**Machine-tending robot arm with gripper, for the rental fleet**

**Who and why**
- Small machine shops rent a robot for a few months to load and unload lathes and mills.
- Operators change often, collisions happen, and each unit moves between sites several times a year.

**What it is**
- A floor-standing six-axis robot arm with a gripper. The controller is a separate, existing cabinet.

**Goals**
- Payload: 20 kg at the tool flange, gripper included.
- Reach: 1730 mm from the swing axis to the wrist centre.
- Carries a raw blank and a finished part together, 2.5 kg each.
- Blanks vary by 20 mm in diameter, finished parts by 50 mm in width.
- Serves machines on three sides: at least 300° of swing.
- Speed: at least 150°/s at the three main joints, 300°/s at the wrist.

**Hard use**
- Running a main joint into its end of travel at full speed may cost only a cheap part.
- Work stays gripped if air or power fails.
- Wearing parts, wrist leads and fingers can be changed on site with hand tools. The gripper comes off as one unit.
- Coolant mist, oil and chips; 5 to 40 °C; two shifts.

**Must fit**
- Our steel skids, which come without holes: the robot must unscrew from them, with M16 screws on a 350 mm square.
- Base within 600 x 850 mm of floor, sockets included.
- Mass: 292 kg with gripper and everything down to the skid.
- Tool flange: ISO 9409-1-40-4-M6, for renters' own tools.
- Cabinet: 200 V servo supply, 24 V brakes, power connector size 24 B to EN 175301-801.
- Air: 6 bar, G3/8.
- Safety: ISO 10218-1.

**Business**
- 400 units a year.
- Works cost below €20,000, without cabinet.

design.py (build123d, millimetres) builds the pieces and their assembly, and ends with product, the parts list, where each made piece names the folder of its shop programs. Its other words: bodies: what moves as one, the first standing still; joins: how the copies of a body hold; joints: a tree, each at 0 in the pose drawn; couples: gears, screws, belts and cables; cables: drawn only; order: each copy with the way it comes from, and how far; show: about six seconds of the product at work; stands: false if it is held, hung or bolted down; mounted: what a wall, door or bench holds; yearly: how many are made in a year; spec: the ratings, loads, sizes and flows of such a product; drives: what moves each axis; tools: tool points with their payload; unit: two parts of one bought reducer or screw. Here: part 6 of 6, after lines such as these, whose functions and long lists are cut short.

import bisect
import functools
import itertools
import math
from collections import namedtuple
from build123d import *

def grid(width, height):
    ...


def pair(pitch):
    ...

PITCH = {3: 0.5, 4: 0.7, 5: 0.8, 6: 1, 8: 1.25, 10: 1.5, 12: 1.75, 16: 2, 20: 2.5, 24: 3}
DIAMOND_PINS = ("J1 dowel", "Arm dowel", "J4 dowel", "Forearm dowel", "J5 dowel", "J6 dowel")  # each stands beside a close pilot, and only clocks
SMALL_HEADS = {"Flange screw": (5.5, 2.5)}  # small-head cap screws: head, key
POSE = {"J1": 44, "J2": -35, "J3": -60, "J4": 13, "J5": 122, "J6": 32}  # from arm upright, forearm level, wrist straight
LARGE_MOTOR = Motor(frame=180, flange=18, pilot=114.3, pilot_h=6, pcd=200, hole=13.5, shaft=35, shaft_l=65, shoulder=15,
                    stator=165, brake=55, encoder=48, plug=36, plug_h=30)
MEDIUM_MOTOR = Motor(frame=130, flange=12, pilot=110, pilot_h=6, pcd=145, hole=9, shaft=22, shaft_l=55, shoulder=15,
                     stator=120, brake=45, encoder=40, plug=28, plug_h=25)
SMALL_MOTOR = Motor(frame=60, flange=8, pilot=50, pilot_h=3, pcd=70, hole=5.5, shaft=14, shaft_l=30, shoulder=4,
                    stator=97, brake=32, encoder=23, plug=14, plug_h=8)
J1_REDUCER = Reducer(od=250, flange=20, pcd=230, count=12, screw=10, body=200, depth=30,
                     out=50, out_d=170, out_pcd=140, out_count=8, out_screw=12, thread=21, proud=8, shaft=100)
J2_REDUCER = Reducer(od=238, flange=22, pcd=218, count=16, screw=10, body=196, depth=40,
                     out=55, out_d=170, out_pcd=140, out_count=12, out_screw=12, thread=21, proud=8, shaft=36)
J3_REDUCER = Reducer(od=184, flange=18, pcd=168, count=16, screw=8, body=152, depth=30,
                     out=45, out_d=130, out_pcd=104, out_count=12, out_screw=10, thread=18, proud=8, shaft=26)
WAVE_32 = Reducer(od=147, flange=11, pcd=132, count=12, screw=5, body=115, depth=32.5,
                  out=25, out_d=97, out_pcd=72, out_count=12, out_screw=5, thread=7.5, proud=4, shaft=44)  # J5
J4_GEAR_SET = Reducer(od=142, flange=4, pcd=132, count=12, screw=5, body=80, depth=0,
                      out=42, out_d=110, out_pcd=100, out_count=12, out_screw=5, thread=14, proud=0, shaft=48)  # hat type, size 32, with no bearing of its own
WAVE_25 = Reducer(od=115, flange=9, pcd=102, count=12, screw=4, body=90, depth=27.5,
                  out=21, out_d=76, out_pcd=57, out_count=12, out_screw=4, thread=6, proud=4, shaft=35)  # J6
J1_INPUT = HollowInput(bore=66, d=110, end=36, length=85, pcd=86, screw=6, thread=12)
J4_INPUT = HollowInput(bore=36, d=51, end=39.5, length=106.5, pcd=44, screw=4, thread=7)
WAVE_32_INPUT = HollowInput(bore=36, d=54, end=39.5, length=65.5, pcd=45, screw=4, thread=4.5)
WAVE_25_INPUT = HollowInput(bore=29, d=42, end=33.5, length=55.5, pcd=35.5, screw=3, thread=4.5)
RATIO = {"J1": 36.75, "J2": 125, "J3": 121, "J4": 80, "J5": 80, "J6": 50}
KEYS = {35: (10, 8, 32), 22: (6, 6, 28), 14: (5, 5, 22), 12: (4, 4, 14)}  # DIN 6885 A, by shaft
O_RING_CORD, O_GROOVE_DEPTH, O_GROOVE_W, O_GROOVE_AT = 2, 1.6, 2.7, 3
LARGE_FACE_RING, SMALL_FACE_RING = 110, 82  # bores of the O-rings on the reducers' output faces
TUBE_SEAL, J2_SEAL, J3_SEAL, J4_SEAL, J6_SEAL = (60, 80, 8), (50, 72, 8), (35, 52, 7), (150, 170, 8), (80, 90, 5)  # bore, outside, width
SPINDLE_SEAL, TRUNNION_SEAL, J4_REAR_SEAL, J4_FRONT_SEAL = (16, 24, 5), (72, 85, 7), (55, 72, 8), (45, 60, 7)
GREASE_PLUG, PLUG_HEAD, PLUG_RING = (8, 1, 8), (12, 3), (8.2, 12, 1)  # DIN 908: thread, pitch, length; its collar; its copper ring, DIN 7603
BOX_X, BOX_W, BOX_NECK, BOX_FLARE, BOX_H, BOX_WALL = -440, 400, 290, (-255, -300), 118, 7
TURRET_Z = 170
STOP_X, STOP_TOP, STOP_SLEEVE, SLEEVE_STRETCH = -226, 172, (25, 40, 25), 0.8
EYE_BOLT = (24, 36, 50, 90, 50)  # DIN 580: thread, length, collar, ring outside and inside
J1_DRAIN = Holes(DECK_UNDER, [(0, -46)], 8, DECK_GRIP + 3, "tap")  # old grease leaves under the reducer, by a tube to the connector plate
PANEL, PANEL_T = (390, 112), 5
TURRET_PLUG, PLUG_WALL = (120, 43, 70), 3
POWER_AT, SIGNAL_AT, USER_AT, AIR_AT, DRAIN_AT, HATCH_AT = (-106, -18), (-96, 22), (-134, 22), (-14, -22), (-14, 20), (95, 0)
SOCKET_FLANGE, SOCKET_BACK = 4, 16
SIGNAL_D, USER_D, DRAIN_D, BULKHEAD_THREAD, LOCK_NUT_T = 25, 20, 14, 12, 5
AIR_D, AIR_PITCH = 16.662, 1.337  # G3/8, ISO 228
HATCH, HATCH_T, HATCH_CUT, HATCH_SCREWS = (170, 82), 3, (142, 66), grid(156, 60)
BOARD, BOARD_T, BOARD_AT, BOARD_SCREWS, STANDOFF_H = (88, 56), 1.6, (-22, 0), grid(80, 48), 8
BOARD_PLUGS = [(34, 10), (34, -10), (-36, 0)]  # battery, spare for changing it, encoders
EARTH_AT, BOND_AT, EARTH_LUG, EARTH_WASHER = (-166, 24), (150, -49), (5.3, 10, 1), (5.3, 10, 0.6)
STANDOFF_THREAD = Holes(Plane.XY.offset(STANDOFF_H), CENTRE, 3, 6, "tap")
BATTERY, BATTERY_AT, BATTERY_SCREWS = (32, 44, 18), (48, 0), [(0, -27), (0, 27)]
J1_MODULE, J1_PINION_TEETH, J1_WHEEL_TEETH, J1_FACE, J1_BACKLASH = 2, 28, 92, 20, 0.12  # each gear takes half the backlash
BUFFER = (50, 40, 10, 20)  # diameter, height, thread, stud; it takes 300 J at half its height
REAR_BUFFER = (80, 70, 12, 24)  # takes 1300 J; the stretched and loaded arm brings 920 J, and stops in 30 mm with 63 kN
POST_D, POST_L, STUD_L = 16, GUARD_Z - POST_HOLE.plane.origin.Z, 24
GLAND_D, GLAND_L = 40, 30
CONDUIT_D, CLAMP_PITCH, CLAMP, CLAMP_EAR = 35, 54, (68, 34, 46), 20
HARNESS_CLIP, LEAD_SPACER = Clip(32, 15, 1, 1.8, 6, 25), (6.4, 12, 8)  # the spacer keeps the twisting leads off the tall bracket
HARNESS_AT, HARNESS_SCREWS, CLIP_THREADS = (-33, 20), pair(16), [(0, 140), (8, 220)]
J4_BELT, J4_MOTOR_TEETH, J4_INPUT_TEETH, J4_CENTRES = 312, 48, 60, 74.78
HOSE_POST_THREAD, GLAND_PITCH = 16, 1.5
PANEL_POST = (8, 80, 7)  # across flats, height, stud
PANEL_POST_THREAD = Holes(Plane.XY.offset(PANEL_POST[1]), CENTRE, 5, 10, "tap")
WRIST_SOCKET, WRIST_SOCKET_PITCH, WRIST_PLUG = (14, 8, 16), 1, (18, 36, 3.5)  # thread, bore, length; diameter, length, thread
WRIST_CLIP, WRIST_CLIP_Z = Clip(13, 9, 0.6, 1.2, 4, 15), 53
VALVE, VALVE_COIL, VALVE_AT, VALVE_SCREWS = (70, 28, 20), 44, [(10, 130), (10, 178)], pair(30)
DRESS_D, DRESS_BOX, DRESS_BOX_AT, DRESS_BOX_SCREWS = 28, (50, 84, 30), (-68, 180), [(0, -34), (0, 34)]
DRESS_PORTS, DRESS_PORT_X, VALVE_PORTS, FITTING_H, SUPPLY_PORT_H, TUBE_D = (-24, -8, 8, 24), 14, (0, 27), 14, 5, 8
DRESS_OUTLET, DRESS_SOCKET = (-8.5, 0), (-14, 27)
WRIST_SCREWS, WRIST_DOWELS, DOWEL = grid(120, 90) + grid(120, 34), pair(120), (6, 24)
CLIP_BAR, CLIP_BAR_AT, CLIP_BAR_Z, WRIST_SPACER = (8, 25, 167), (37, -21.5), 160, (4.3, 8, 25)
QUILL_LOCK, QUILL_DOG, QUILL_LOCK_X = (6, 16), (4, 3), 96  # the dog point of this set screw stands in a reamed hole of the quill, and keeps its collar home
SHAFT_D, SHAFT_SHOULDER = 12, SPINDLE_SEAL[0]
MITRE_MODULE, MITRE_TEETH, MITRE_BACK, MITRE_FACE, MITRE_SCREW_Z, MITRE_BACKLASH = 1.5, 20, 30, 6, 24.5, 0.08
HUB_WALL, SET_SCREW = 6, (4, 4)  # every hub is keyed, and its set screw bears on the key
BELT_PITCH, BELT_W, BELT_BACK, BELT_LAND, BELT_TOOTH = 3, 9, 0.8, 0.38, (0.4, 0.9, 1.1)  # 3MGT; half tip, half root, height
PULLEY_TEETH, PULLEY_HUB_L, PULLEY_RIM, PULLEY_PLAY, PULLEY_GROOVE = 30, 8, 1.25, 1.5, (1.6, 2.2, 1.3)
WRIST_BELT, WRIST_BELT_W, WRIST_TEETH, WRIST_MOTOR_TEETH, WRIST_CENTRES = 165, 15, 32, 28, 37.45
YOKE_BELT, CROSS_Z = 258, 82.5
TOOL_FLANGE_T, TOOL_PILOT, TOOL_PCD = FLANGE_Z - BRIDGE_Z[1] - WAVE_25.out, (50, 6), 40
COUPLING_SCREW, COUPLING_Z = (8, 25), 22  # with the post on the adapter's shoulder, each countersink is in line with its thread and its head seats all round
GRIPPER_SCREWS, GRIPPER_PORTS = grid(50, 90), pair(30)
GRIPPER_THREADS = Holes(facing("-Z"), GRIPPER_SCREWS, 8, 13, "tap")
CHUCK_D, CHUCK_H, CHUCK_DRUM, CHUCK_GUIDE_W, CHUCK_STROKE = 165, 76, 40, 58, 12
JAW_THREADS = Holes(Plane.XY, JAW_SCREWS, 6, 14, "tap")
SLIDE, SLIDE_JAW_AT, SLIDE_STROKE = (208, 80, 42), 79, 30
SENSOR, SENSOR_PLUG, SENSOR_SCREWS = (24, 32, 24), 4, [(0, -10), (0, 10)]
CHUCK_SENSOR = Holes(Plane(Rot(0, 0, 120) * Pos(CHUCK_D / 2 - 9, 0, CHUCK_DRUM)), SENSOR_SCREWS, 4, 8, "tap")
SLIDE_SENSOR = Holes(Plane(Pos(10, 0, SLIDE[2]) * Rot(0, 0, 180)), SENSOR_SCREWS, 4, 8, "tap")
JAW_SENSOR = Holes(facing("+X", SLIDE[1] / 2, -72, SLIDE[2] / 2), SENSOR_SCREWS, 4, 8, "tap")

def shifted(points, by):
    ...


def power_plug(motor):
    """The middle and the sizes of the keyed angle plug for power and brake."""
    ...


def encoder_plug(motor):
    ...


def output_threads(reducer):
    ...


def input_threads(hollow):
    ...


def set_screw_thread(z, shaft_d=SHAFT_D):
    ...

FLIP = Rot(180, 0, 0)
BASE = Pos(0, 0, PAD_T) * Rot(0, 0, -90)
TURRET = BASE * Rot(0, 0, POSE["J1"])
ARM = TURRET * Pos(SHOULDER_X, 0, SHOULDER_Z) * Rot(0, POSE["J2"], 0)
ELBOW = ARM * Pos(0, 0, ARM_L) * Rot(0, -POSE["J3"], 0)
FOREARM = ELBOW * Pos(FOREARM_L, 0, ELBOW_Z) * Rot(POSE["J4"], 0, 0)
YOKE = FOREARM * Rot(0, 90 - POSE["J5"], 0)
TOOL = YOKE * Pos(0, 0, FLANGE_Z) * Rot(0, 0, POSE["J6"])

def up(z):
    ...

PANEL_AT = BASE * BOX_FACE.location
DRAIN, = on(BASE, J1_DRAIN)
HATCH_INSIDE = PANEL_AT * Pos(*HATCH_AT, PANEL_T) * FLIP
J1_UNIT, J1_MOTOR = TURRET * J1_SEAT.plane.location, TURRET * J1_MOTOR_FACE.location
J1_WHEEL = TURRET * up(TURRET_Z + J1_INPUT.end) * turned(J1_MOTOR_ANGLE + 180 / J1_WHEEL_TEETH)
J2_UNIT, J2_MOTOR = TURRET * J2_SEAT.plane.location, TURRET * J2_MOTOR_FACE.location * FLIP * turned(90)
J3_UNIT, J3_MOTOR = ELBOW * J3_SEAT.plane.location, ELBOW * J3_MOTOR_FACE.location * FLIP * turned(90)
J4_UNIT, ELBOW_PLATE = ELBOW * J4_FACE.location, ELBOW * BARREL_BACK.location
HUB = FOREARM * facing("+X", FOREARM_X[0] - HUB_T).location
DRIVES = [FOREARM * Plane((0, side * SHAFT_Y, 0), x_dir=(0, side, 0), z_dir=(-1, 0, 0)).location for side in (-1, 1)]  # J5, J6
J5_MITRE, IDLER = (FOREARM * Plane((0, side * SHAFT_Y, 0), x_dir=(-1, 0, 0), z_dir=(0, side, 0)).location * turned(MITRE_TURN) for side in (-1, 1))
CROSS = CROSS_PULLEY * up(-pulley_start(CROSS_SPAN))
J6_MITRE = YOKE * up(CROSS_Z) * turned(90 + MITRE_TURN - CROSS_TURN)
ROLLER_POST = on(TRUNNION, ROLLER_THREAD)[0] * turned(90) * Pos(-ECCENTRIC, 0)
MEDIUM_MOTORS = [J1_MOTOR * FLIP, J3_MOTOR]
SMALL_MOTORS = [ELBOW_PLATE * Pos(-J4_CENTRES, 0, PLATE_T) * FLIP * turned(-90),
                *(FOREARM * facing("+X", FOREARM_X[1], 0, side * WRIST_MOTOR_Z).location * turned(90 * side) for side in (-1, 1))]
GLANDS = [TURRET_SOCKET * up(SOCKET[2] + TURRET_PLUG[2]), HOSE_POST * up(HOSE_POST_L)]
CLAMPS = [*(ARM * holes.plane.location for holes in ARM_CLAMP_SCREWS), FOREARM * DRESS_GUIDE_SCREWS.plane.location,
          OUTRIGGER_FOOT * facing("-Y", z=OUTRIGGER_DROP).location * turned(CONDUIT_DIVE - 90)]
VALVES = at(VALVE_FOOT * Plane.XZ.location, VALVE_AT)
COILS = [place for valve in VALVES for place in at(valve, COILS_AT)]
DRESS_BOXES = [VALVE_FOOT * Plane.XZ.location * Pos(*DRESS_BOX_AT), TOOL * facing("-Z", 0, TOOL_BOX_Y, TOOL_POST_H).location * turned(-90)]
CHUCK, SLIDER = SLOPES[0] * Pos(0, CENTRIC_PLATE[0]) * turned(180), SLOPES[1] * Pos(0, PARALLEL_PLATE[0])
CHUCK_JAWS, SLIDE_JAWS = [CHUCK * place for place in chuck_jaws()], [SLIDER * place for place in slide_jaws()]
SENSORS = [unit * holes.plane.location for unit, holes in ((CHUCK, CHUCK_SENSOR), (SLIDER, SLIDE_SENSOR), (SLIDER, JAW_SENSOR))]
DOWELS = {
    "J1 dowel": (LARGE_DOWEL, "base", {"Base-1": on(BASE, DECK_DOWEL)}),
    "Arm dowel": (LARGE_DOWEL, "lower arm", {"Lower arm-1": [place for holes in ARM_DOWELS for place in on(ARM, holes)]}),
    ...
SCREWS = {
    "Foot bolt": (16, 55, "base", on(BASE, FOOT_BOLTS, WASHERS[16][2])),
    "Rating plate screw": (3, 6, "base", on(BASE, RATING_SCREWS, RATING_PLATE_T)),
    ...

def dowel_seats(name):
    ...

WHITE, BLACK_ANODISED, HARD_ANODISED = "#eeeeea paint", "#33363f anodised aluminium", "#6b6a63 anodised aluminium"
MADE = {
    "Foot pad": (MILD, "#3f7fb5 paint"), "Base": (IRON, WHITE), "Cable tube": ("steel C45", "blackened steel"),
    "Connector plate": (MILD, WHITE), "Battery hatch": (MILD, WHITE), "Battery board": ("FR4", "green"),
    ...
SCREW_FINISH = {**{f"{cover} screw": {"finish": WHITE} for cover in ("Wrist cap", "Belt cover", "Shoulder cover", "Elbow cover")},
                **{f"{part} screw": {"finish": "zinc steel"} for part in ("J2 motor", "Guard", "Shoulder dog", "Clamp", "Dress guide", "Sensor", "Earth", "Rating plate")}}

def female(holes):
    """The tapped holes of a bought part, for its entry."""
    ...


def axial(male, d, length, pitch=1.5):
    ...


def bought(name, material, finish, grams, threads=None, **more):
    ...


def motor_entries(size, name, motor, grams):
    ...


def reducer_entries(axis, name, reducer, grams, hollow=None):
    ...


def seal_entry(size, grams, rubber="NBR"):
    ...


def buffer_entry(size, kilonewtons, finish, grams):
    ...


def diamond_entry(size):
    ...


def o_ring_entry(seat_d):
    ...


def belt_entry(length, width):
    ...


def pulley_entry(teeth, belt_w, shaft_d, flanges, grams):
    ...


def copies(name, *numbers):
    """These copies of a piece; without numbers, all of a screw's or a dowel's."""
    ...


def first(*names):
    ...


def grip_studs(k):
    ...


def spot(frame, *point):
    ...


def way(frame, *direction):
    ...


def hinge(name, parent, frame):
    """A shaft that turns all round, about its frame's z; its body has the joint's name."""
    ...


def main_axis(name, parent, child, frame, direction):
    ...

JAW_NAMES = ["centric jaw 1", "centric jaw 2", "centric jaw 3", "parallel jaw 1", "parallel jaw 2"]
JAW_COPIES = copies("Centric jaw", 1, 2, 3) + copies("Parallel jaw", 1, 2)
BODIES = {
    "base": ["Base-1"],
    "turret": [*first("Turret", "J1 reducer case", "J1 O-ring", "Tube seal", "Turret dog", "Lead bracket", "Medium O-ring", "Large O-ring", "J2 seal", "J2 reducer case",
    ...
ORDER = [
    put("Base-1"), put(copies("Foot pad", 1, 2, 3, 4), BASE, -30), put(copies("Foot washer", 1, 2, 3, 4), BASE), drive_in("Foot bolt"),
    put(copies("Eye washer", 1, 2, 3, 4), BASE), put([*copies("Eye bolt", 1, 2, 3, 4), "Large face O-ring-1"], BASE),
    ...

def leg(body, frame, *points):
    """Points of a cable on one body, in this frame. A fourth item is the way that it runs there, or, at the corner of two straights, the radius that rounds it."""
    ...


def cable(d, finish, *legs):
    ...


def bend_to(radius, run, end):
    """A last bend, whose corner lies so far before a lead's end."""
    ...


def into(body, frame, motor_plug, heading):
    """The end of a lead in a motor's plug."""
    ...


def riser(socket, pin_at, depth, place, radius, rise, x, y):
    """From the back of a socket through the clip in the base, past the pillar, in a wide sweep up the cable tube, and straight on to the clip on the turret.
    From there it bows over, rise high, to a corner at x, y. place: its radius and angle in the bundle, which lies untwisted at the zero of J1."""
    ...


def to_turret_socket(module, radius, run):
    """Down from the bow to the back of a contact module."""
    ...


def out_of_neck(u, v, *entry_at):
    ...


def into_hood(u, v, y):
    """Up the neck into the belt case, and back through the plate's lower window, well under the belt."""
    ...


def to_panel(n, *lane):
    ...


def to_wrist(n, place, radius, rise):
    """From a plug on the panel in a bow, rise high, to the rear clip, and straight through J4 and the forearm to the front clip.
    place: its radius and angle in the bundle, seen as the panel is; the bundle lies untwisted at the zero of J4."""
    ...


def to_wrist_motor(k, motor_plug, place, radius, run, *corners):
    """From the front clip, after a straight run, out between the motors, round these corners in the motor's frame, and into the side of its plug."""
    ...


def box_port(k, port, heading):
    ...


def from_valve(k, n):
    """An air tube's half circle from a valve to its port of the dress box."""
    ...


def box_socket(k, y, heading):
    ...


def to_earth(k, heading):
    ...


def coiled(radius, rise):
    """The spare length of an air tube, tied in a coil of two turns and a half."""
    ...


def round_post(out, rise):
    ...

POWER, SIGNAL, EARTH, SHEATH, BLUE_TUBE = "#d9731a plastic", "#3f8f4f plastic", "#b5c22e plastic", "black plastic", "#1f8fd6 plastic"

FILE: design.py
# Rails, all from the controller's cabinet, which holds the six servo drivers, the brake outputs, the contactors and the stop button:
#   motors, 200 V three-phase, by the power socket and the orange leads; the cabinet fuses each rail. Rated and peak: J2 19 and 56 A (41 N m, 4100 at the joint)
#     on 70 A contacts and 4 mm2; J1 and J3 10 and 28 A on 40 A contacts and 1.5 mm2; J4 to J6 4.5 and 13 A on 16 A contacts and 0.75 mm2
#   brakes, 24 V DC, 4 A in all: two cores of each motor's lead; the stop button drops the contactors and the brakes close
#   encoders, 5 V DC, 0.6 A, by the encoder socket and the green leads, that of J2 black; 3.6 V from the battery board keeps their counts
#   valves and gripper sensors, 24 V DC, 0.5 A, by the user socket and the black leads; air, 6 bar, by the air inlet
#   each valve has a coil to open and one to close, and without current stays as it is; without air the gripper's spring keeps hold
#   earth: from the power socket to its screw in the connector plate, on by the bonding lead to the base, and a core of each motor's lead
# Every lead that crosses J1 or J4 is robot cable in a PUR sheath, rated for a torsion of 360 degrees a metre each way; between its two clips it lies untied and greased
# The harness is in three parts, each made on the bench: from the base's sockets to J1, J2 and the turret socket, whose contact modules unclip and pass the cable tube
# one by one; from the turret plug, with its conduit and glands, to J3, J4, the valves and the panel under the hood; and from that panel to J5 and J6
CABLES = [
    cable(10, POWER, riser(POWER_AT, (-8, -6), SOCKET_BACK, (11, -171), 31, 33, -56, -30), bend_to(31, 48, into("turret", MEDIUM_MOTORS[0], power_plug(MEDIUM_MOTOR), "+X"))),
    cable(6, SIGNAL, riser(SIGNAL_AT, (-8, -3), BULKHEAD_THREAD, (13, -134), 20, 22, -22, -43), bend_to(20, 15, into("turret", MEDIUM_MOTORS[0], encoder_plug(MEDIUM_MOTOR), "+X"))),
    cable(12.5, POWER, riser(POWER_AT, (-29, 0), SOCKET_BACK, (9.8, -89), 38, 40, 47, -84), bend_to(38, 42, into("turret", J2_MOTOR, power_plug(LARGE_MOTOR), "-Z"))),
    cable(6, SHEATH, riser(SIGNAL_AT, (2, 8.5), BULKHEAD_THREAD, (13, -44), 20, 22, 47, -39),
          leg("turret", TURRET, (56, -34, 330, 20), (150, -80, 330), (215, -180, 336, "-Y"), (208, -270, 342), (190, -291, 410), (150, -291, 496), (95, -280, 510)),
          into("turret", J2_MOTOR, encoder_plug(LARGE_MOTOR), "+X")),
    cable(15, POWER, riser(POWER_AT, (28, 0), SOCKET_BACK, (8.6, 9), 46, 47, -90, 0), to_turret_socket(4, 46, 57)),  # the leads of J3 to J6 as two trunks
    cable(11, SIGNAL, riser(SIGNAL_AT, (4, -4), BULKHEAD_THREAD, (10.6, 94), 34, 36, -58, 46), to_turret_socket(2, 34, 45)),
    cable(7, SHEATH, riser(USER_AT, (0, 0), BULKHEAD_THREAD, (3.5, 153), 22, 27, -42, -4), to_turret_socket(1, 22, 48)),
    cable(TUBE_D, BLUE_TUBE, riser(AIR_AT, (0, 0), BULKHEAD_THREAD, (12, 143), 25, 27, -54, 21), to_turret_socket(0, 25, 57)),
    # The four lines above run on inside this conduit. From the upper clamp to the conduit post it is a free loop, long enough for all of J3
    cable(CONDUIT_D, "#2b2928 plastic", leg("turret", GLANDS[0], (0, 0, 0, "+Z"), (0, 0, GLAND_L, "+Z")), leg("turret", TURRET, (-334, 26, 308)),
          leg("turret", CLAMPS[3], *((0, end, CLAMP[2] / 2, "+Y") for end, _ in pair(CLAMP[1]))),
          leg("turret", TURRET, (-365, 185, 167, "+Y"), (-360, 330, 178), (-295, 450, 240), (-160, 488, 262), (-20, 476, 248), (80, 432, 254), (144, 366, 320), (132, 328, 476)),
          *(leg("lower arm", clamp, (0, 0, CLAMP[2] / 2, "-Y")) for clamp in CLAMPS[:2]),
          leg("lower arm", ARM, (-30, 312, 608), (-88, 368, 652), (-96, 420, 728), (-16, 412, 782), (104, 334, 736)), leg("elbow", GLANDS[1], (0, 0, GLAND_L, "-Z"), (0, 0, 0, "-Z"))),
    cable(8, POWER, out_of_neck(-5, 4, -5, 4.5), leg("elbow", ELBOW, (60, -110, 98), (-45, -130, 92)), into("elbow", J3_MOTOR, power_plug(MEDIUM_MOTOR), "+X")),
    cable(5, SIGNAL, out_of_neck(-8, 10, -7.5, -2), leg("elbow", ELBOW, (75, -150, 92), (-35, -220, 80)), into("elbow", J3_MOTOR, encoder_plug(MEDIUM_MOTOR), "+X")),
    cable(6, POWER, into_hood(11, -6, -17), leg("elbow", ELBOW, (10, -32, 150)), into("elbow", SMALL_MOTORS[0], power_plug(SMALL_MOTOR), "-X")),
    cable(5, SIGNAL, into_hood(7, -11, -11), leg("elbow", ELBOW, (5, -22, 146), (-45, -32, 155)), into("elbow", SMALL_MOTORS[0], encoder_plug(SMALL_MOTOR), "-X")),
    *(cable(d, finish, to_panel(n, *lane)) for n, (d, finish, *lane) in enumerate(((6, POWER, 3, -5, -5), (5, SIGNAL, 1, -12, 1), (5, SIGNAL, -5, -11, 6), (6, POWER, -10, -6, 12)))),
    *(cable(6, POWER, to_wrist(n, place, 18.5, 19), to_wrist_motor(k, power_plug(SMALL_MOTOR), place, 18.5, 11, (-29.5, 34, -124), (-30.5, 33, -83)))
      for n, k, place in ((3, 1, (3.5, -45)), (0, 2, (3.5, 135)))),
    *(cable(5, SIGNAL, to_wrist(n, place, 16, rise), to_wrist_motor(k, encoder_plug(SMALL_MOTOR), place, 15, 15.2, (-20, 26.8, -140.5)))
      for n, k, place, rise in ((1, 1, (4, 45), 17), (2, 2, (4, 225), 20))),
    cable(TUBE_D, BLUE_TUBE, out_of_neck(0, 12, 0, -6.5), leg("elbow", ELBOW, (122, -100, 12)), leg("elbow", VALVES[0], (0, -VALVE[1] / 2 - SUPPLY_PORT_H, VALVE[2] / 2, "+Y"))),
    cable(TUBE_D, BLUE_TUBE, *(leg("elbow", valve, (0, side * (VALVE[1] / 2 + SUPPLY_PORT_H), VALVE[2] / 2, "+Y")) for valve, side in zip(VALVES, (1, -1)))),
    *(cable(3, SHEATH, out_of_neck(u, 8 - v, u, v), leg("elbow", coil, (VALVE[0] / 2 + VALVE_COIL + 25, -25, VALVE[2]), (VALVE[0] / 2 + VALVE_COIL, 0, VALVE[2], "-X")))
      for coil, (u, v) in zip(COILS, shifted(grid(3.5, 3.5), (3, 5.5)))),
    cable(5, SHEATH, out_of_neck(8, 10, 7.5, -2), leg("elbow", ELBOW, (178, -130, 10), (190, -185, -95)), box_socket(0, 0, "-Z")),
    *(cable(TUBE_D, finish, from_valve(k, n), box_port(0, 2 * k + n, "-Z")) for k, finish in enumerate((SHEATH, BLUE_TUBE)) for n in (0, 1)),
    # This conduit carries four air tubes and the sensor lead. It slides in the guide on the forearm, so that its loop pays out to J4, J5 and J6
    cable(DRESS_D, "#2b2b2e plastic", leg("elbow", DRESS_BOXES[0], (*DRESS_OUTLET, DRESS_BOX[2] + FITTING_H, "+Z")),
          leg("forearm", FOREARM, (-398, -321, -343), (-215, -270, -335), (-205, -135, -305), (-426, -78, -146)),
          leg("forearm", CLAMPS[2], *((0, end, CLAMP[2] / 2, "-Y") for end, _ in pair(-CLAMP[1]))), leg("forearm", FOREARM, (-164, -112, 66)),
          leg("yoke", YOKE, (0, -105, 168)), leg("tool", DRESS_BOXES[1], (*DRESS_OUTLET, DRESS_BOX[2] + FITTING_H, "-Z"))),
    *(cable(TUBE_D, SHEATH, box_port(1, n, "+Z"), round_post(8, -9 * n), leg("tool", CHUCK, (-CHUCK_D / 2 - FITTING_H, y, CHUCK_DRUM / 2, "+X"))) for n, (y, _) in enumerate(GRIPPER_PORTS[::-1])),
    *(cable(TUBE_D, BLUE_TUBE, box_port(1, 2 + n, "+Z"), coiled(68 + 9 * n, -4), leg("tool", TOOL, (-20, 105 + 9 * n, 62), (-100, 95 + 12 * n, 130)),
            leg("tool", SLIDER, (-SLIDE[1] / 2 - FITTING_H, y, SLIDE[2] / 2, "+X"))) for n, (y, _) in enumerate(GRIPPER_PORTS)),
    *(cable(5, SHEATH, box_socket(1, 6 * n - 3, "+Z"), round_post(15, -6 * n), leg("tool", TOOL, turn),
            leg("tool", SENSORS[n], (SENSOR[0] / 2 + SENSOR_PLUG, 0, SENSOR[2] / 2, "-X"))) for n, turn in enumerate(((-90, -45, 255), (-85, 85, 200)))),
    cable(5, SHEATH, box_socket(1, 0, "+Z"), round_post(21, 4)[:2], leg("tool", TOOL, (84, 50, 75), (74, 108, 140)),
          leg("tool", SENSORS[2], (100, 0, SENSOR[2] / 2, "-X"), (SENSOR[0] / 2 + SENSOR_PLUG, 0, SENSOR[2] / 2, "-X"))),
    cable(3, SHEATH, leg("base", HATCH_INSIDE, (*BATTERY_AT, BATTERY[2], "+Z"), (*shifted(BOARD_PLUGS, BOARD_AT)[0], BATTERY[2], "-Z"),
                         (*shifted(BOARD_PLUGS, BOARD_AT)[0], STANDOFF_H + BOARD_T, "-Z"))),
    cable(4, SHEATH, leg("base", HATCH_INSIDE, (*shifted(BOARD_PLUGS, BOARD_AT)[2], STANDOFF_H + BOARD_T, "+Z")),
          leg("base", PANEL_AT, (15, -25, -90), (HARNESS_AT[0], -8, -70, "-X"), (*shifted([(-6, 6)], SIGNAL_AT)[0], PANEL_T - BULKHEAD_THREAD, "+Z"))),
    cable(4, EARTH, leg("base", PANEL_AT, (*shifted([(-50, 0)], POWER_AT)[0], PANEL_T - SOCKET_BACK, "-Z"), (EARTH_AT[0] + 5, 3, -32, "+Y")), to_earth(0, "-Z")),
    cable(4, EARTH, to_earth(1, "+Z"), leg("base", BASE, (BOX_X - 36, 178, 100), (BOX_X - 20, 228, 45), (BOX_X + 4, 228, 16)), to_earth(2, "-Z")),
    cable(TUBE_D, "white plastic", leg("base", DRAIN, (0, 0, 4, "+Z"), (0, 0, FITTING_H, "+Z")), leg("base", BASE, (-40, 46, 36, "-X"), (STOP_X, 50, 36, "-X")),
          leg("base", PANEL_AT, (*DRAIN_AT, PANEL_T - BULKHEAD_THREAD, "+Z"))),  # old grease of J1
]


def move(seconds, centric=0, parallel=0, **angles):
    jaws = [centric * CHUCK_STROKE / 2] * 3 + [parallel * SLIDE_STROKE / 2] * 2
    return {"move": {**{axis: turn - POSE[axis] for axis, turn in angles.items()}, **dict(zip(JAW_NAMES, jaws))}, "seconds": seconds}

SHOW = [
    move(1.4, 1, 1, J1=-30, J2=15, J3=0, J4=0, J5=-30, J6=90),
    move(0.7, 1, 1, J1=-30, J2=35, J3=-5, J4=0, J5=-5, J6=90),
    move(0.5, -1, 1),
    move(1.4, -1, 1, J1=145, J2=10, J3=5, J4=90, J5=45, J6=90),
    move(0.8, -1, -1, J1=145, J2=30, J3=25, J4=90, J5=45, J6=-90),
    move(1.6, **POSE),
]

CENTRIC = "pneumatic three-jaw centric gripper, size 160, 12 mm a jaw, double-acting cylinder with gripping spring, 6 bar"
PARALLEL = "pneumatic long-stroke parallel gripper, 30 mm a jaw, double-acting cylinder with gripping spring, 6 bar"
VALVE_NAME = "pneumatic double solenoid valve 5/2, bistable, with 8 mm fittings, 24 V DC 1 W"
P_CLIP, SMALL_P_CLIP = (f"P-clip {clip.d} mm, band {clip.width} wide, rubber-lined steel, M{clip.screw}" for clip in (HARNESS_CLIP, WRIST_CLIP))
CROSSED_ROLLER = "crossed roller bearing 130 x 160 x 15, split outer ring, 23.3 kN, two rubber seals"
THIN_BEARING = "thin section bearing 65 x 85 x 10, radial, 11.9 kN, clearance C3, two rubber seals"
ROLLER_BEARING = "double row ball bearing 12 x 24 x 10, two rubber seals"
REAR_BEARING, FRONT_BEARING = "thin section ball bearing 55 x 72 x 9, radial, 9 kN, open", "thin section ball bearing 45 x 58 x 7, radial, 6.6 kN, open"
GEAR_SET = f"strain wave reducer, hat component set with hollow wave generator, size 32, 118 N m, {RATIO['J4']} to 1"
TURRET_CONNECTOR = "heavy-duty connector size 24 B, socket with locking lever and plug with M40 hood, keyed modules, 400 V: 4 contacts of 40 A, 8 of 16 A, 24 of 10 A, 24 of 4 A, air, earth"
PU, NATURAL_PU = "polyurethane rubber", "#e4e0cf rubber"
MOTOR_NAME = "AC servo motor {}, 200 V, with 24 V spring brake of {} N m, shaft seal and absolute encoder"
J1_GEARING = J1_WHEEL_TEETH / J1_PINION_TEETH

product = {
    "name": "Six-axis handling robot, 20 kg, with double gripper",
    "yearly": 400,
    "pieces": {
        **{name: {"folder": name.lower().replace(" ", "_"), "material": material, "finish": finish} for name, (material, finish) in MADE.items()},
        **{name: {"bought": f"ISO4762 M{d}x{length}", **SCREW_FINISH.get(name, {})} for name, (d, length, body, places) in SCREWS.items()},
        **{name: diamond_entry(size) if name in DIAMOND_PINS else {"bought": "ISO2338 {}x{}".format(*size)} for name, (size, body, seats) in DOWELS.items()},
        **motor_entries("Large", MOTOR_NAME.format("3 kW, 14.3 N m, to 4000 rpm, 180 frame", 36), LARGE_MOTOR, 19000),
        **motor_entries("Medium", MOTOR_NAME.format("1.5 kW, 7.2 N m, to 4000 rpm, 130 frame", 15), MEDIUM_MOTOR, 8200),
        **motor_entries("Small", MOTOR_NAME.format("600 W, 1.91 N m, to 6000 rpm, 60 frame", 2), SMALL_MOTOR, 2200),
        **reducer_entries("J1", "hollow cycloidal reducer with main bearings, size 120, 1176 N m", J1_REDUCER, (7500, 10000, 2000), J1_INPUT),
        **reducer_entries("J2", "two-stage cycloidal reducer with main bearings, size 160, 1600 N m", J2_REDUCER, (8000, 13000, 1100)),
        **reducer_entries("J3", "two-stage cycloidal reducer with main bearings, size 60, 600 N m", J3_REDUCER, (3400, 5000, 500)),
        "J4 flexspline": bought(GEAR_SET, "alloy steel", "bright steel", 250),
        "J4 circular spline": bought(GEAR_SET, "ductile iron", "grey steel", 390, female(output_threads(J4_GEAR_SET))),
        "J4 wave generator": bought(GEAR_SET, "hardened steel", "bright steel", 1100, female(input_threads(J4_INPUT))),
        **reducer_entries("J5", "strain wave reducer with crossed roller bearing, hollow, size 32, 118 N m", WAVE_32, (3060, 900, 400), WAVE_32_INPUT),
        **reducer_entries("J6", "strain wave reducer with crossed roller bearing, hollow, size 25, 39 N m", WAVE_25, (1430, 420, 200), WAVE_25_INPUT),
        "Foot washer": {"bought": "ISO7089 M16"},
        "Eye washer": {"bought": "ISO7089 M24", "finish": WHITE},
        "J2 washer": {"bought": "ISO7089 M12"},
        "J3 washer": bought("small washer ISO 7092 M10, 10.5 x 18 x 1.6, 300 HV", "hardened steel", "zinc steel", 2.1),
        "Motor washer": {"bought": "ISO7089 M4"},
        "Forearm washer": bought("hardened washer 8.4 x 16 x 1.6, 300 HV", "hardened steel", "zinc steel", 1.8),
        "Wrist washer": bought("hardened washer 6.4 x 12 x 1.6, 300 HV", "hardened steel", "zinc steel", 1),
        **{name: bought(f"small-head socket cap screw M{d} x {length}, head {SMALL_HEADS[name][0]}, 10.9", "alloy steel", "blackened steel", 1.2, axial(True, d, -length, PITCH[d]))
           for name, (d, length, body, places) in SCREWS.items() if name in SMALL_HEADS},
        "J2 bonded seal": bought("bonded seal M8, 8.7 x 14 x 1, nitrile, 400 bar", "zinc steel", "zinc steel", 0.5),
        "J3 bonded seal": bought("bonded seal M6, 6.7 x 11 x 1, nitrile, 400 bar", "zinc steel", "zinc steel", 0.3),
        "Quill lock screw": bought("set screw with dog point ISO 4028 M{} x {}, 45H, with locking patch".format(*QUILL_LOCK), "alloy steel", "blackened steel", 2.4,
                                   axial(True, QUILL_LOCK[0], QUILL_DOG[1] - QUILL_LOCK[1], PITCH[QUILL_LOCK[0]])),
        "Coupling screw": {"bought": "ISO10642 M{}x{}".format(*COUPLING_SCREW)},
        "Finger sleeve": bought("headed compression limiter for M6, 9 x 8, head 16", "zinc steel", "zinc steel", 4),
        "Grip stud": bought("push-in stem bumper 8 x 2 for a 5 mm hole, nitrile, 70 Shore A", "rubber NBR", "black rubber", 0.3),
        "Eye bolt": bought("eye bolt DIN580 M24, 1800 kg, steel C15E, painted", "forged steel C15E", WHITE, 790, axial(True, EYE_BOLT[0], -EYE_BOLT[1], PITCH[EYE_BOLT[0]])),
        "Wrist dowel": {"bought": "ISO2338 {}x{}".format(*DOWEL)},
        "Tool dowel": {"bought": "ISO2338 6x12"},
        "Post stud": {"bought": f"ROD M8x{STUD_L}"},
        "Set screw": {"bought": "ISO4026 M{}x{}".format(*SET_SCREW)},
        "Grease plug": bought("screw plug DIN908 M8x1, steel, hexagon socket 4", "steel", WHITE, 5.1, axial(True, GREASE_PLUG[0], -GREASE_PLUG[2], GREASE_PLUG[1])),
        "Plug ring": bought("flat sealing ring DIN 7603 8 x 12 x 1, copper, for M8", "copper", "copper", 0.54),
        "Drain fitting": bought("straight push-in fitting M8 to 8 mm tube, 10 bar", "brass", "nickel", 12, axial(True, J1_DRAIN.d, -7, PITCH[J1_DRAIN.d])),
        "Drain outlet": bought("bulkhead fitting M14 to 8 mm tube with grease relief valve, 10 bar", "brass", "nickel", 30, axial(True, DRAIN_D, -BULKHEAD_THREAD)),
        "Drain outlet nut": bought("lock nut M14x1.5", "brass", "nickel", 8, axial(False, DRAIN_D, LOCK_NUT_T)),
        "Grease nipple": bought("straight cone lubricator M6 x 1", "steel", "zinc steel", 3, axial(True, 6, -5.5, 1)),
        "Pinion washer": bought("shaft end washer 6.4 x 28 x 3, hardened", "hardened steel", "blackened steel", 14),
        **{f"{size} key": bought("parallel key DIN6885 A {} x {} x {}, steel C45".format(*KEYS[d]), "steel C45", "steel", grams)
           for size, d, grams in (("Large", LARGE_MOTOR.shaft, 19), ("Medium", MEDIUM_MOTOR.shaft, 8), ("Small", SMALL_MOTOR.shaft, 4), ("Shaft", SHAFT_D, 1.7))},
        "Shim": bought("shim ring 12 x 16 x 1", "steel", "steel", 0.7),
        "Buffer": buffer_entry(BUFFER, 30, NATURAL_PU, 120), "Elbow buffer": buffer_entry(BUFFER, 30, "black rubber", 120),
        "Rear buffer": buffer_entry(REAR_BUFFER, 75, NATURAL_PU, 530),
        "Stop sleeve": bought("polyurethane buffer tube {} x {} x {}, 95 Shore A".format(*STOP_SLEEVE), PU, NATURAL_PU, 23),
        "Main socket": bought("heavy-duty panel socket size 24 B with locking lever, keyed modules, 400 V: 4 contacts of 70 A, 8 of 40 A, 8 of 16 A, 12 of 10 A, and earth",
                              "aluminium", "grey paint", 330),
        "Encoder socket": bought("round panel socket M25, 37 pins, keyed, 30 V 3 A", "brass", "nickel", 85, axial(True, SIGNAL_D, -BULKHEAD_THREAD)),
        "Encoder socket nut": bought("lock nut M25x1.5", "brass", "nickel", 14, axial(False, SIGNAL_D, LOCK_NUT_T)),
        "User socket": bought("round panel socket M20, 17 pins, keyed, 30 V 3 A", "brass", "nickel", 45, axial(True, USER_D, -BULKHEAD_THREAD)),
        "User socket nut": bought("lock nut M20x1.5", "brass", "nickel", 11, axial(False, USER_D, LOCK_NUT_T)),
        "Earth lug": bought("crimped ring lug for an M5 earth screw", "copper", "tin", 0.5),
        "Earth washer": bought("serrated lock washer DIN 6798 A 5.3", "spring steel", "zinc steel", 0.3),
        "Air inlet": bought("bulkhead air fitting G3/8 to 8 mm tube, 10 bar", "brass", "brass", 50, axial(True, AIR_D, -BULKHEAD_THREAD, AIR_PITCH)),
        "Air inlet nut": bought("lock nut G3/8", "brass", "brass", 9, axial(False, AIR_D, LOCK_NUT_T, AIR_PITCH)),
        "Conduit gland": bought("conduit gland M40 for 35 mm conduit", "PA6", "black plastic", 30, axial(True, GLAND_D, -BULKHEAD_THREAD)),
        "Turret socket": bought(TURRET_CONNECTOR, "aluminium", "grey paint", 330),
        "Turret plug": bought(TURRET_CONNECTOR, "aluminium", "grey paint", 420,
                              [{"male": False, "d": GLAND_D, "pitch": GLAND_PITCH, "from": [0, 0, TURRET_PLUG[2]], "to": [0, 0, TURRET_PLUG[2] - HOSE_POST_THREAD]}]),
        "Wrist socket": bought("round panel socket M14, rear mounted, 8 pins, coded, 250 V 16 A", "brass", "nickel", 30, axial(True, WRIST_SOCKET[0], -BULKHEAD_THREAD, WRIST_SOCKET_PITCH)),
        "Wrist socket nut": bought("lock nut M14x1", "brass", "nickel", 8, axial(False, WRIST_SOCKET[0], LOCK_NUT_T, WRIST_SOCKET_PITCH)),
        "Wrist plug": bought("round cable plug with coupling nut M14, 8 pins, coded, 250 V 16 A", "brass", "nickel", 30, axial(False, WRIST_SOCKET[0], WRIST_PLUG[2], WRIST_SOCKET_PITCH)),
        "Panel standoff": bought("male-female hexagon standoff M5 x 80 + 7, steel", "zinc steel", "zinc steel", 34,
                                 axial(True, PANEL_POST_THREAD.d, -PANEL_POST[2], PITCH[PANEL_POST_THREAD.d]) + female(PANEL_POST_THREAD)),
        "Cable entry": bought("split cable gland plate 70 x 50 with rubber grommets, for a 40 mm hole", "PA6", "black plastic", 30),
        "Window cap": bought("sealing end cap 25 x 4, nbr", "rubber NBR", "black rubber", 3),
        "Harness clip": bought(P_CLIP, "zinc steel", "zinc steel", 19), "Harness clip liner": bought(P_CLIP, "rubber NBR", "black rubber", 4),
        "Wrist clip": bought(SMALL_P_CLIP, "zinc steel", "zinc steel", 3), "Wrist clip liner": bought(SMALL_P_CLIP, "rubber NBR", "black rubber", 0.6),
        **{name: bought("spacer sleeve {} x {} x {}, steel".format(*size), "zinc steel", "zinc steel", grams)
           for name, size, grams in (("Lead spacer", LEAD_SPACER, 5), ("Wrist spacer", WRIST_SPACER, 7))},
        "Standoff": bought("male-female hexagon standoff M3 x 8 + 3, brass", "brass", "brass", 1.6, axial(True, 3, -HATCH_T, 0.5) + female(STANDOFF_THREAD)),
        "Battery": bought("primary encoder battery pack 3.6 V 3.3 Ah, fused, with lead and plug", "ABS", "black plastic", 40),
        "Conduit clamp": bought("conduit clamp for 35 mm conduit", "PA6", "black plastic", 50),
        "Valve": bought(VALVE_NAME, "aluminium", "#3a3a3e paint", 120),
        "Valve coil": bought(VALVE_NAME, "PA6", "#2a5fb0 plastic", 35),
        "Dress box": bought("end box for 28 mm dress conduit, four air fittings and a sensor socket", "PA6", "black plastic", 160),
        "Tube seal": seal_entry(TUBE_SEAL, 25), "J2 seal": seal_entry(J2_SEAL, 24), "J3 seal": seal_entry(J3_SEAL, 12),
        "J4 seal": seal_entry(J4_SEAL, 55), "J6 seal": seal_entry(J6_SEAL, 10), "Trunnion seal": seal_entry(TRUNNION_SEAL, 16),
        "Spindle seal": seal_entry(SPINDLE_SEAL, 2.5, "FKM"), "J4 rear seal": seal_entry(J4_REAR_SEAL, 22, "FKM"), "J4 front seal": seal_entry(J4_FRONT_SEAL, 15, "FKM"),
        "J1 O-ring": o_ring_entry(J1_REDUCER.body), "J2 O-ring": o_ring_entry(J2_REDUCER.body), "J3 O-ring": o_ring_entry(J3_REDUCER.body),
        "Wrist O-ring": o_ring_entry(WAVE_32.body), "J6 O-ring": o_ring_entry(WAVE_25.body),
        "Medium O-ring": o_ring_entry(MEDIUM_MOTOR.pilot), "Large O-ring": o_ring_entry(LARGE_MOTOR.pilot),
        "Large face O-ring": {"bought": f"ORING {LARGE_FACE_RING}x{O_RING_CORD}"}, "Small face O-ring": {"bought": f"ORING {SMALL_FACE_RING}x{O_RING_CORD}"},
        "Bearing inner ring": {"bought": "BEARING 6001"}, "Bearing outer ring": {"bought": "BEARING 6001"},
        **{f"{unit} {side} ring": bought(name, "bearing steel", "bright steel", grams) for unit, name, masses in (
            ("J4 rear bearing", REAR_BEARING, (30, 53)), ("J4 front bearing", FRONT_BEARING, (14, 26)),
            ("J4 bearing", CROSSED_ROLLER, (370, 350)), ("Yoke bearing", THIN_BEARING, (46, 84)), ("Roller", ROLLER_BEARING, (5, 13))) for side, grams in zip(("inner", "outer"), masses)},
        "Mitre gear": bought("mitre bevel gear, module 1.5, 20 teeth, hardened, bore 12 with keyway", "hardened steel", "steel", 55, female(set_screw_thread(MITRE_SCREW_Z))),
        "Pulley": pulley_entry(WRIST_TEETH, WRIST_BELT_W, SHAFT_D, "two flanges", 36),
        "Idler pulley": pulley_entry(PULLEY_TEETH, BELT_W, SHAFT_D, "two flanges", 23),
        "Cross pulley": pulley_entry(PULLEY_TEETH, BELT_W, SHAFT_D, "one flange", 22),
        "Motor pulley": pulley_entry(WRIST_MOTOR_TEETH, WRIST_BELT_W, SMALL_MOTOR.shaft, "one flange", 25),
        "J4 motor pulley": pulley_entry(J4_MOTOR_TEETH, BELT_W, SMALL_MOTOR.shaft, "one flange", 56),
        "J4 input pulley": bought(f"timing pulley 3MGT, 60 teeth, 9 mm belt, bore 36, register {J4_INPUT.d}, six screw holes", "aluminium 6061", "aluminium", 84),
        "J4 belt": belt_entry(J4_BELT, BELT_W), "Wrist belt": belt_entry(WRIST_BELT, WRIST_BELT_W), "Yoke belt": belt_entry(YOKE_BELT, BELT_W),
        "Centric gripper": bought(CENTRIC, "aluminium", "#a39d94 anodised aluminium", 4600, female(GRIPPER_THREADS) + female(CHUCK_SENSOR)),
        "Centric jaw": bought(CENTRIC, "hardened steel", "steel", 240, female(JAW_THREADS)),
        "Parallel gripper": bought(PARALLEL, "aluminium", "#8a8782 anodised aluminium", 1800, female(GRIPPER_THREADS) + female(SLIDE_SENSOR) + female(JAW_SENSOR)),
        "Gripper sensor": bought("magnetic position sensor for grippers, 24 V DC, PNP, with keyed M12 plug", "PA6", "black plastic", 30),
        "Jaw sensor": bought("magnetic switch for a gripper's open end, 24 V DC, PNP, with keyed M12 plug", "PA6", "#e2d9a8 plastic", 30),
        "Parallel jaw": bought(PARALLEL, "hardened steel", "steel", 240, female(JAW_THREADS)),
    },
    "bodies": {body: names + [copy for name, (*_, home, _) in (SCREWS | DOWELS).items() if home == body for copy in copies(name)] for body, names in BODIES.items()},
    # Covers, hood, motor plates, quills and the trunnion are bedded in liquid sealant, which holds nothing and is no join
    "joins": [[piece, seat, "press"] for piece, seat in (
        ("Cable tube-1", "Base-1"), ("Tube seal-1", "Turret-1"), ("J2 seal-1", "Turret-1"), ("J3 seal-1", "Elbow housing-1"),
        ("J4 seal-1", "Seal ring-1"), ("J6 seal-1", "Nose ring-1"), ("Cable guide-1", "Elbow plate-1"), ("Tool dowel-1", "Tool flange-1"),
        ("J4 rear bearing outer ring-1", "Elbow housing-1"), ("J4 rear seal-1", "Elbow housing-1"), ("J4 front seal-1", "Forearm hub-1"),
        *((f"J4 {end} bearing inner ring-1", "J4 wave generator-1") for end in ("rear", "front")),
        *((piece, "Wrist head-1") for piece in (*first("Yoke bearing outer ring", "Trunnion seal"), *copies("Wrist dowel", 1, 2), *copies("Window cap", 1, 2))),
        ("Stop pin-1", "Base-1"), ("Stop sleeve-1", "Stop pin-1"), ("Roller inner ring-1", "Roller post-1"),
        *((copy, piece) for name in DOWELS for copy, (piece, _) in zip(copies(name), dowel_seats(name))),
        *((piece, quill) for k, quill in enumerate(("Drive quill-1", "Drive quill-2", "Trunnion-1", "Cross quill-1"), 1)
          for piece in (f"Spindle seal-{k}", *copies("Bearing outer ring", 2 * k - 1, 2 * k))),
        *((f"Bearing inner ring-{2 * k + n}", rod) for k, rod in enumerate(("Drive shaft-1", "Drive shaft-2", "Idler shaft-1", "Cross shaft-1")) for n in (1, 2)),
        *((stud, f"Pink finger-{k}") for k in (1, 2) for stud in grip_studs(k)))],
    # The ranges are the controller's; J1, J2 and J3 meet their stops 2 degrees beyond them. It narrows them where links would meet (J2 to 148 over an
    # eye bolt, which comes out once the robot stands), and with this tool's conduit J6 to 270 each way, or 150 while J4 is beyond 90
    "joints": [
        main_axis("J1", "base", "turret", TURRET * up(TURRET_Z), "+Z"), main_axis("J2", "turret", "lower arm", J2_UNIT, "+Z"),
        main_axis("J3", "lower arm", "elbow", J3_UNIT, "-Z"), main_axis("J4", "elbow", "forearm", HUB, "+Z"),
        main_axis("J5", "forearm", "yoke", YOKE, "-Y"), main_axis("J6", "yoke", "tool", TOOL, "+Z"),
        hinge("J1 input", "turret", J1_WHEEL), hinge("J1 rotor", "turret", J1_MOTOR), hinge("J2 rotor", "turret", J2_MOTOR), hinge("J3 rotor", "elbow", J3_MOTOR),
        hinge("J4 input", "elbow", J4_UNIT), hinge("J4 rotor", "elbow", SMALL_MOTORS[0]),
        hinge("J5 input", "forearm", J5_MITRE), hinge("J5 shaft", "forearm", DRIVES[0]), hinge("J5 rotor", "forearm", SMALL_MOTORS[1] * FLIP),
        hinge("J6 input", "yoke", J6_MITRE), hinge("J6 cross shaft", "yoke", CROSS), hinge("J6 idler", "forearm", IDLER),
        hinge("J6 shaft", "forearm", DRIVES[1]), hinge("J6 rotor", "forearm", SMALL_MOTORS[2] * FLIP), hinge("J6 roller", "yoke", ROLLER_POST),
        *({"name": name, "type": "slide", "on": "tool", "moves": name, "at": spot(place), "axis": way(place, 1, 0, 0), "range": [-stroke / 2, stroke / 2]}
          for name, place, stroke in zip(JAW_NAMES, CHUCK_JAWS + SLIDE_JAWS, [CHUCK_STROKE] * 3 + [SLIDE_STROKE] * 2)),
    ],
    # Tilting J5 also turns the cross shaft, by 1/50 of the tilt at the flange, and the J6 motor makes up for it
    "couples": [
        *({"follows": follower, "drive": axis, "ratio": ratio, "between": [f"{axis} reducer input-1", f"{axis} reducer {part}-1"], "unit": True}
          for follower, axis, ratio, part in (("J1 input", "J1", RATIO["J1"], "carrier"), ("J2 rotor", "J2", RATIO["J2"], "carrier"), ("J3 rotor", "J3", RATIO["J3"], "carrier"),
                                              ("J5 input", "J5", RATIO["J5"] + 1, "case"), ("J6 input", "J6", -RATIO["J6"], "carrier"))),
        {"follows": "J4 input", "drive": "J4", "ratio": RATIO["J4"] + 1, "between": ["J4 wave generator-1", "J4 circular spline-1"], "unit": True},
        {"follows": "J1 rotor", "drive": "J1 input", "ratio": -J1_GEARING, "between": ["J1 pinion-1", "J1 wheel-1"]},
        {"follows": "J4 rotor", "drive": "J4 input", "ratio": J4_INPUT_TEETH / J4_MOTOR_TEETH, "between": ["J4 motor pulley-1", "J4 input pulley-1"], "belt": "J4 belt-1"},
        {"follows": "J5 shaft", "drive": "J5 input", "ratio": -1, "between": ["Mitre gear-1", "Mitre gear-5"]},
        {"follows": "J5 rotor", "drive": "J5 shaft", "ratio": WRIST_TEETH / WRIST_MOTOR_TEETH, "between": ["Motor pulley-1", "Pulley-1"], "belt": "Wrist belt-1"},
        {"follows": "J6 cross shaft", "drive": "J6 input", "ratio": -1, "between": ["Mitre gear-4", "Mitre gear-6"]},
        {"follows": "J6 idler", "drive": "J6 cross shaft", "ratio": 1, "between": ["Idler pulley-1", "Cross pulley-1"], "belt": "Yoke belt-1"},
        {"follows": "J6 roller", "drive": "J6 cross shaft", "between": ["Roller outer ring-1", "Cross pulley-1"], "belt": "Yoke belt-1", "crossed": True},
        {"follows": "J6 shaft", "drive": "J6 idler", "ratio": -1, "between": ["Mitre gear-2", "Mitre gear-3"]},
        {"follows": "J6 rotor", "drive": "J6 shaft", "ratio": WRIST_TEETH / WRIST_MOTOR_TEETH, "between": ["Motor pulley-2", "Pulley-2"], "belt": "Wrist belt-2"},
    ],
    # Rated: the motor's torque through the gearing at 80% (cycloidal) or 65% (strain wave and belts), or the reducer's rating if that is less.
    "drives": [
        {"joint": "J1", "by": ["Medium stator-1", "Medium rotor-1"], "rated": 690, "peak": 2000, "speed": 175, "brake": True},
        {"joint": "J2", "by": ["Large stator-1", "Large rotor-1"], "rated": 1430, "peak": 4000, "speed": 175, "brake": True},
        {"joint": "J3", "by": ["Medium stator-2", "Medium rotor-2"], "rated": 600, "peak": 1500, "speed": 175, "brake": True},
        {"joint": "J4", "by": ["Small stator-1", "Small rotor-1"], "rated": 118, "peak": 304, "speed": 355, "brake": True},
        {"joint": "J5", "by": ["Small stator-2", "Small rotor-2"], "rated": 114, "peak": 300, "speed": 355, "brake": True},
        {"joint": "J6", "by": ["Small stator-3", "Small rotor-3"], "rated": 39, "peak": 98, "speed": 600, "brake": True, "with": "J5"},
        # One piston moves all jaws of a gripper together
        *({"joint": name, "by": ["Centric gripper-1", copy], "rated": 1000, "peak": 1000, "speed": 30} for name, copy in zip(JAW_NAMES[:3], JAW_COPIES[:3])),
        *({"joint": name, "by": ["Parallel gripper-1", copy], "rated": 300, "peak": 300, "speed": 100} for name, copy in zip(JAW_NAMES[3:], JAW_COPIES[3:])),
    ],
    "tools": [{"on": "Tool flange-1", "at": spot(TOOL), "payload_kg": 20}],  # the 20 kg include the gripper, which leaves 6 kg for the work
    "cables": CABLES,
    "order": ORDER,
    "show": SHOW,
    "stands": False,
    "mounted": copies("Foot pad", 1, 2, 3, 4),
    "spec": {"grams": 292000, "mates": [["Tool flange-1", f"PCD {TOOL_PCD}"], ["Air inlet-1", "G3/8"]]},
}
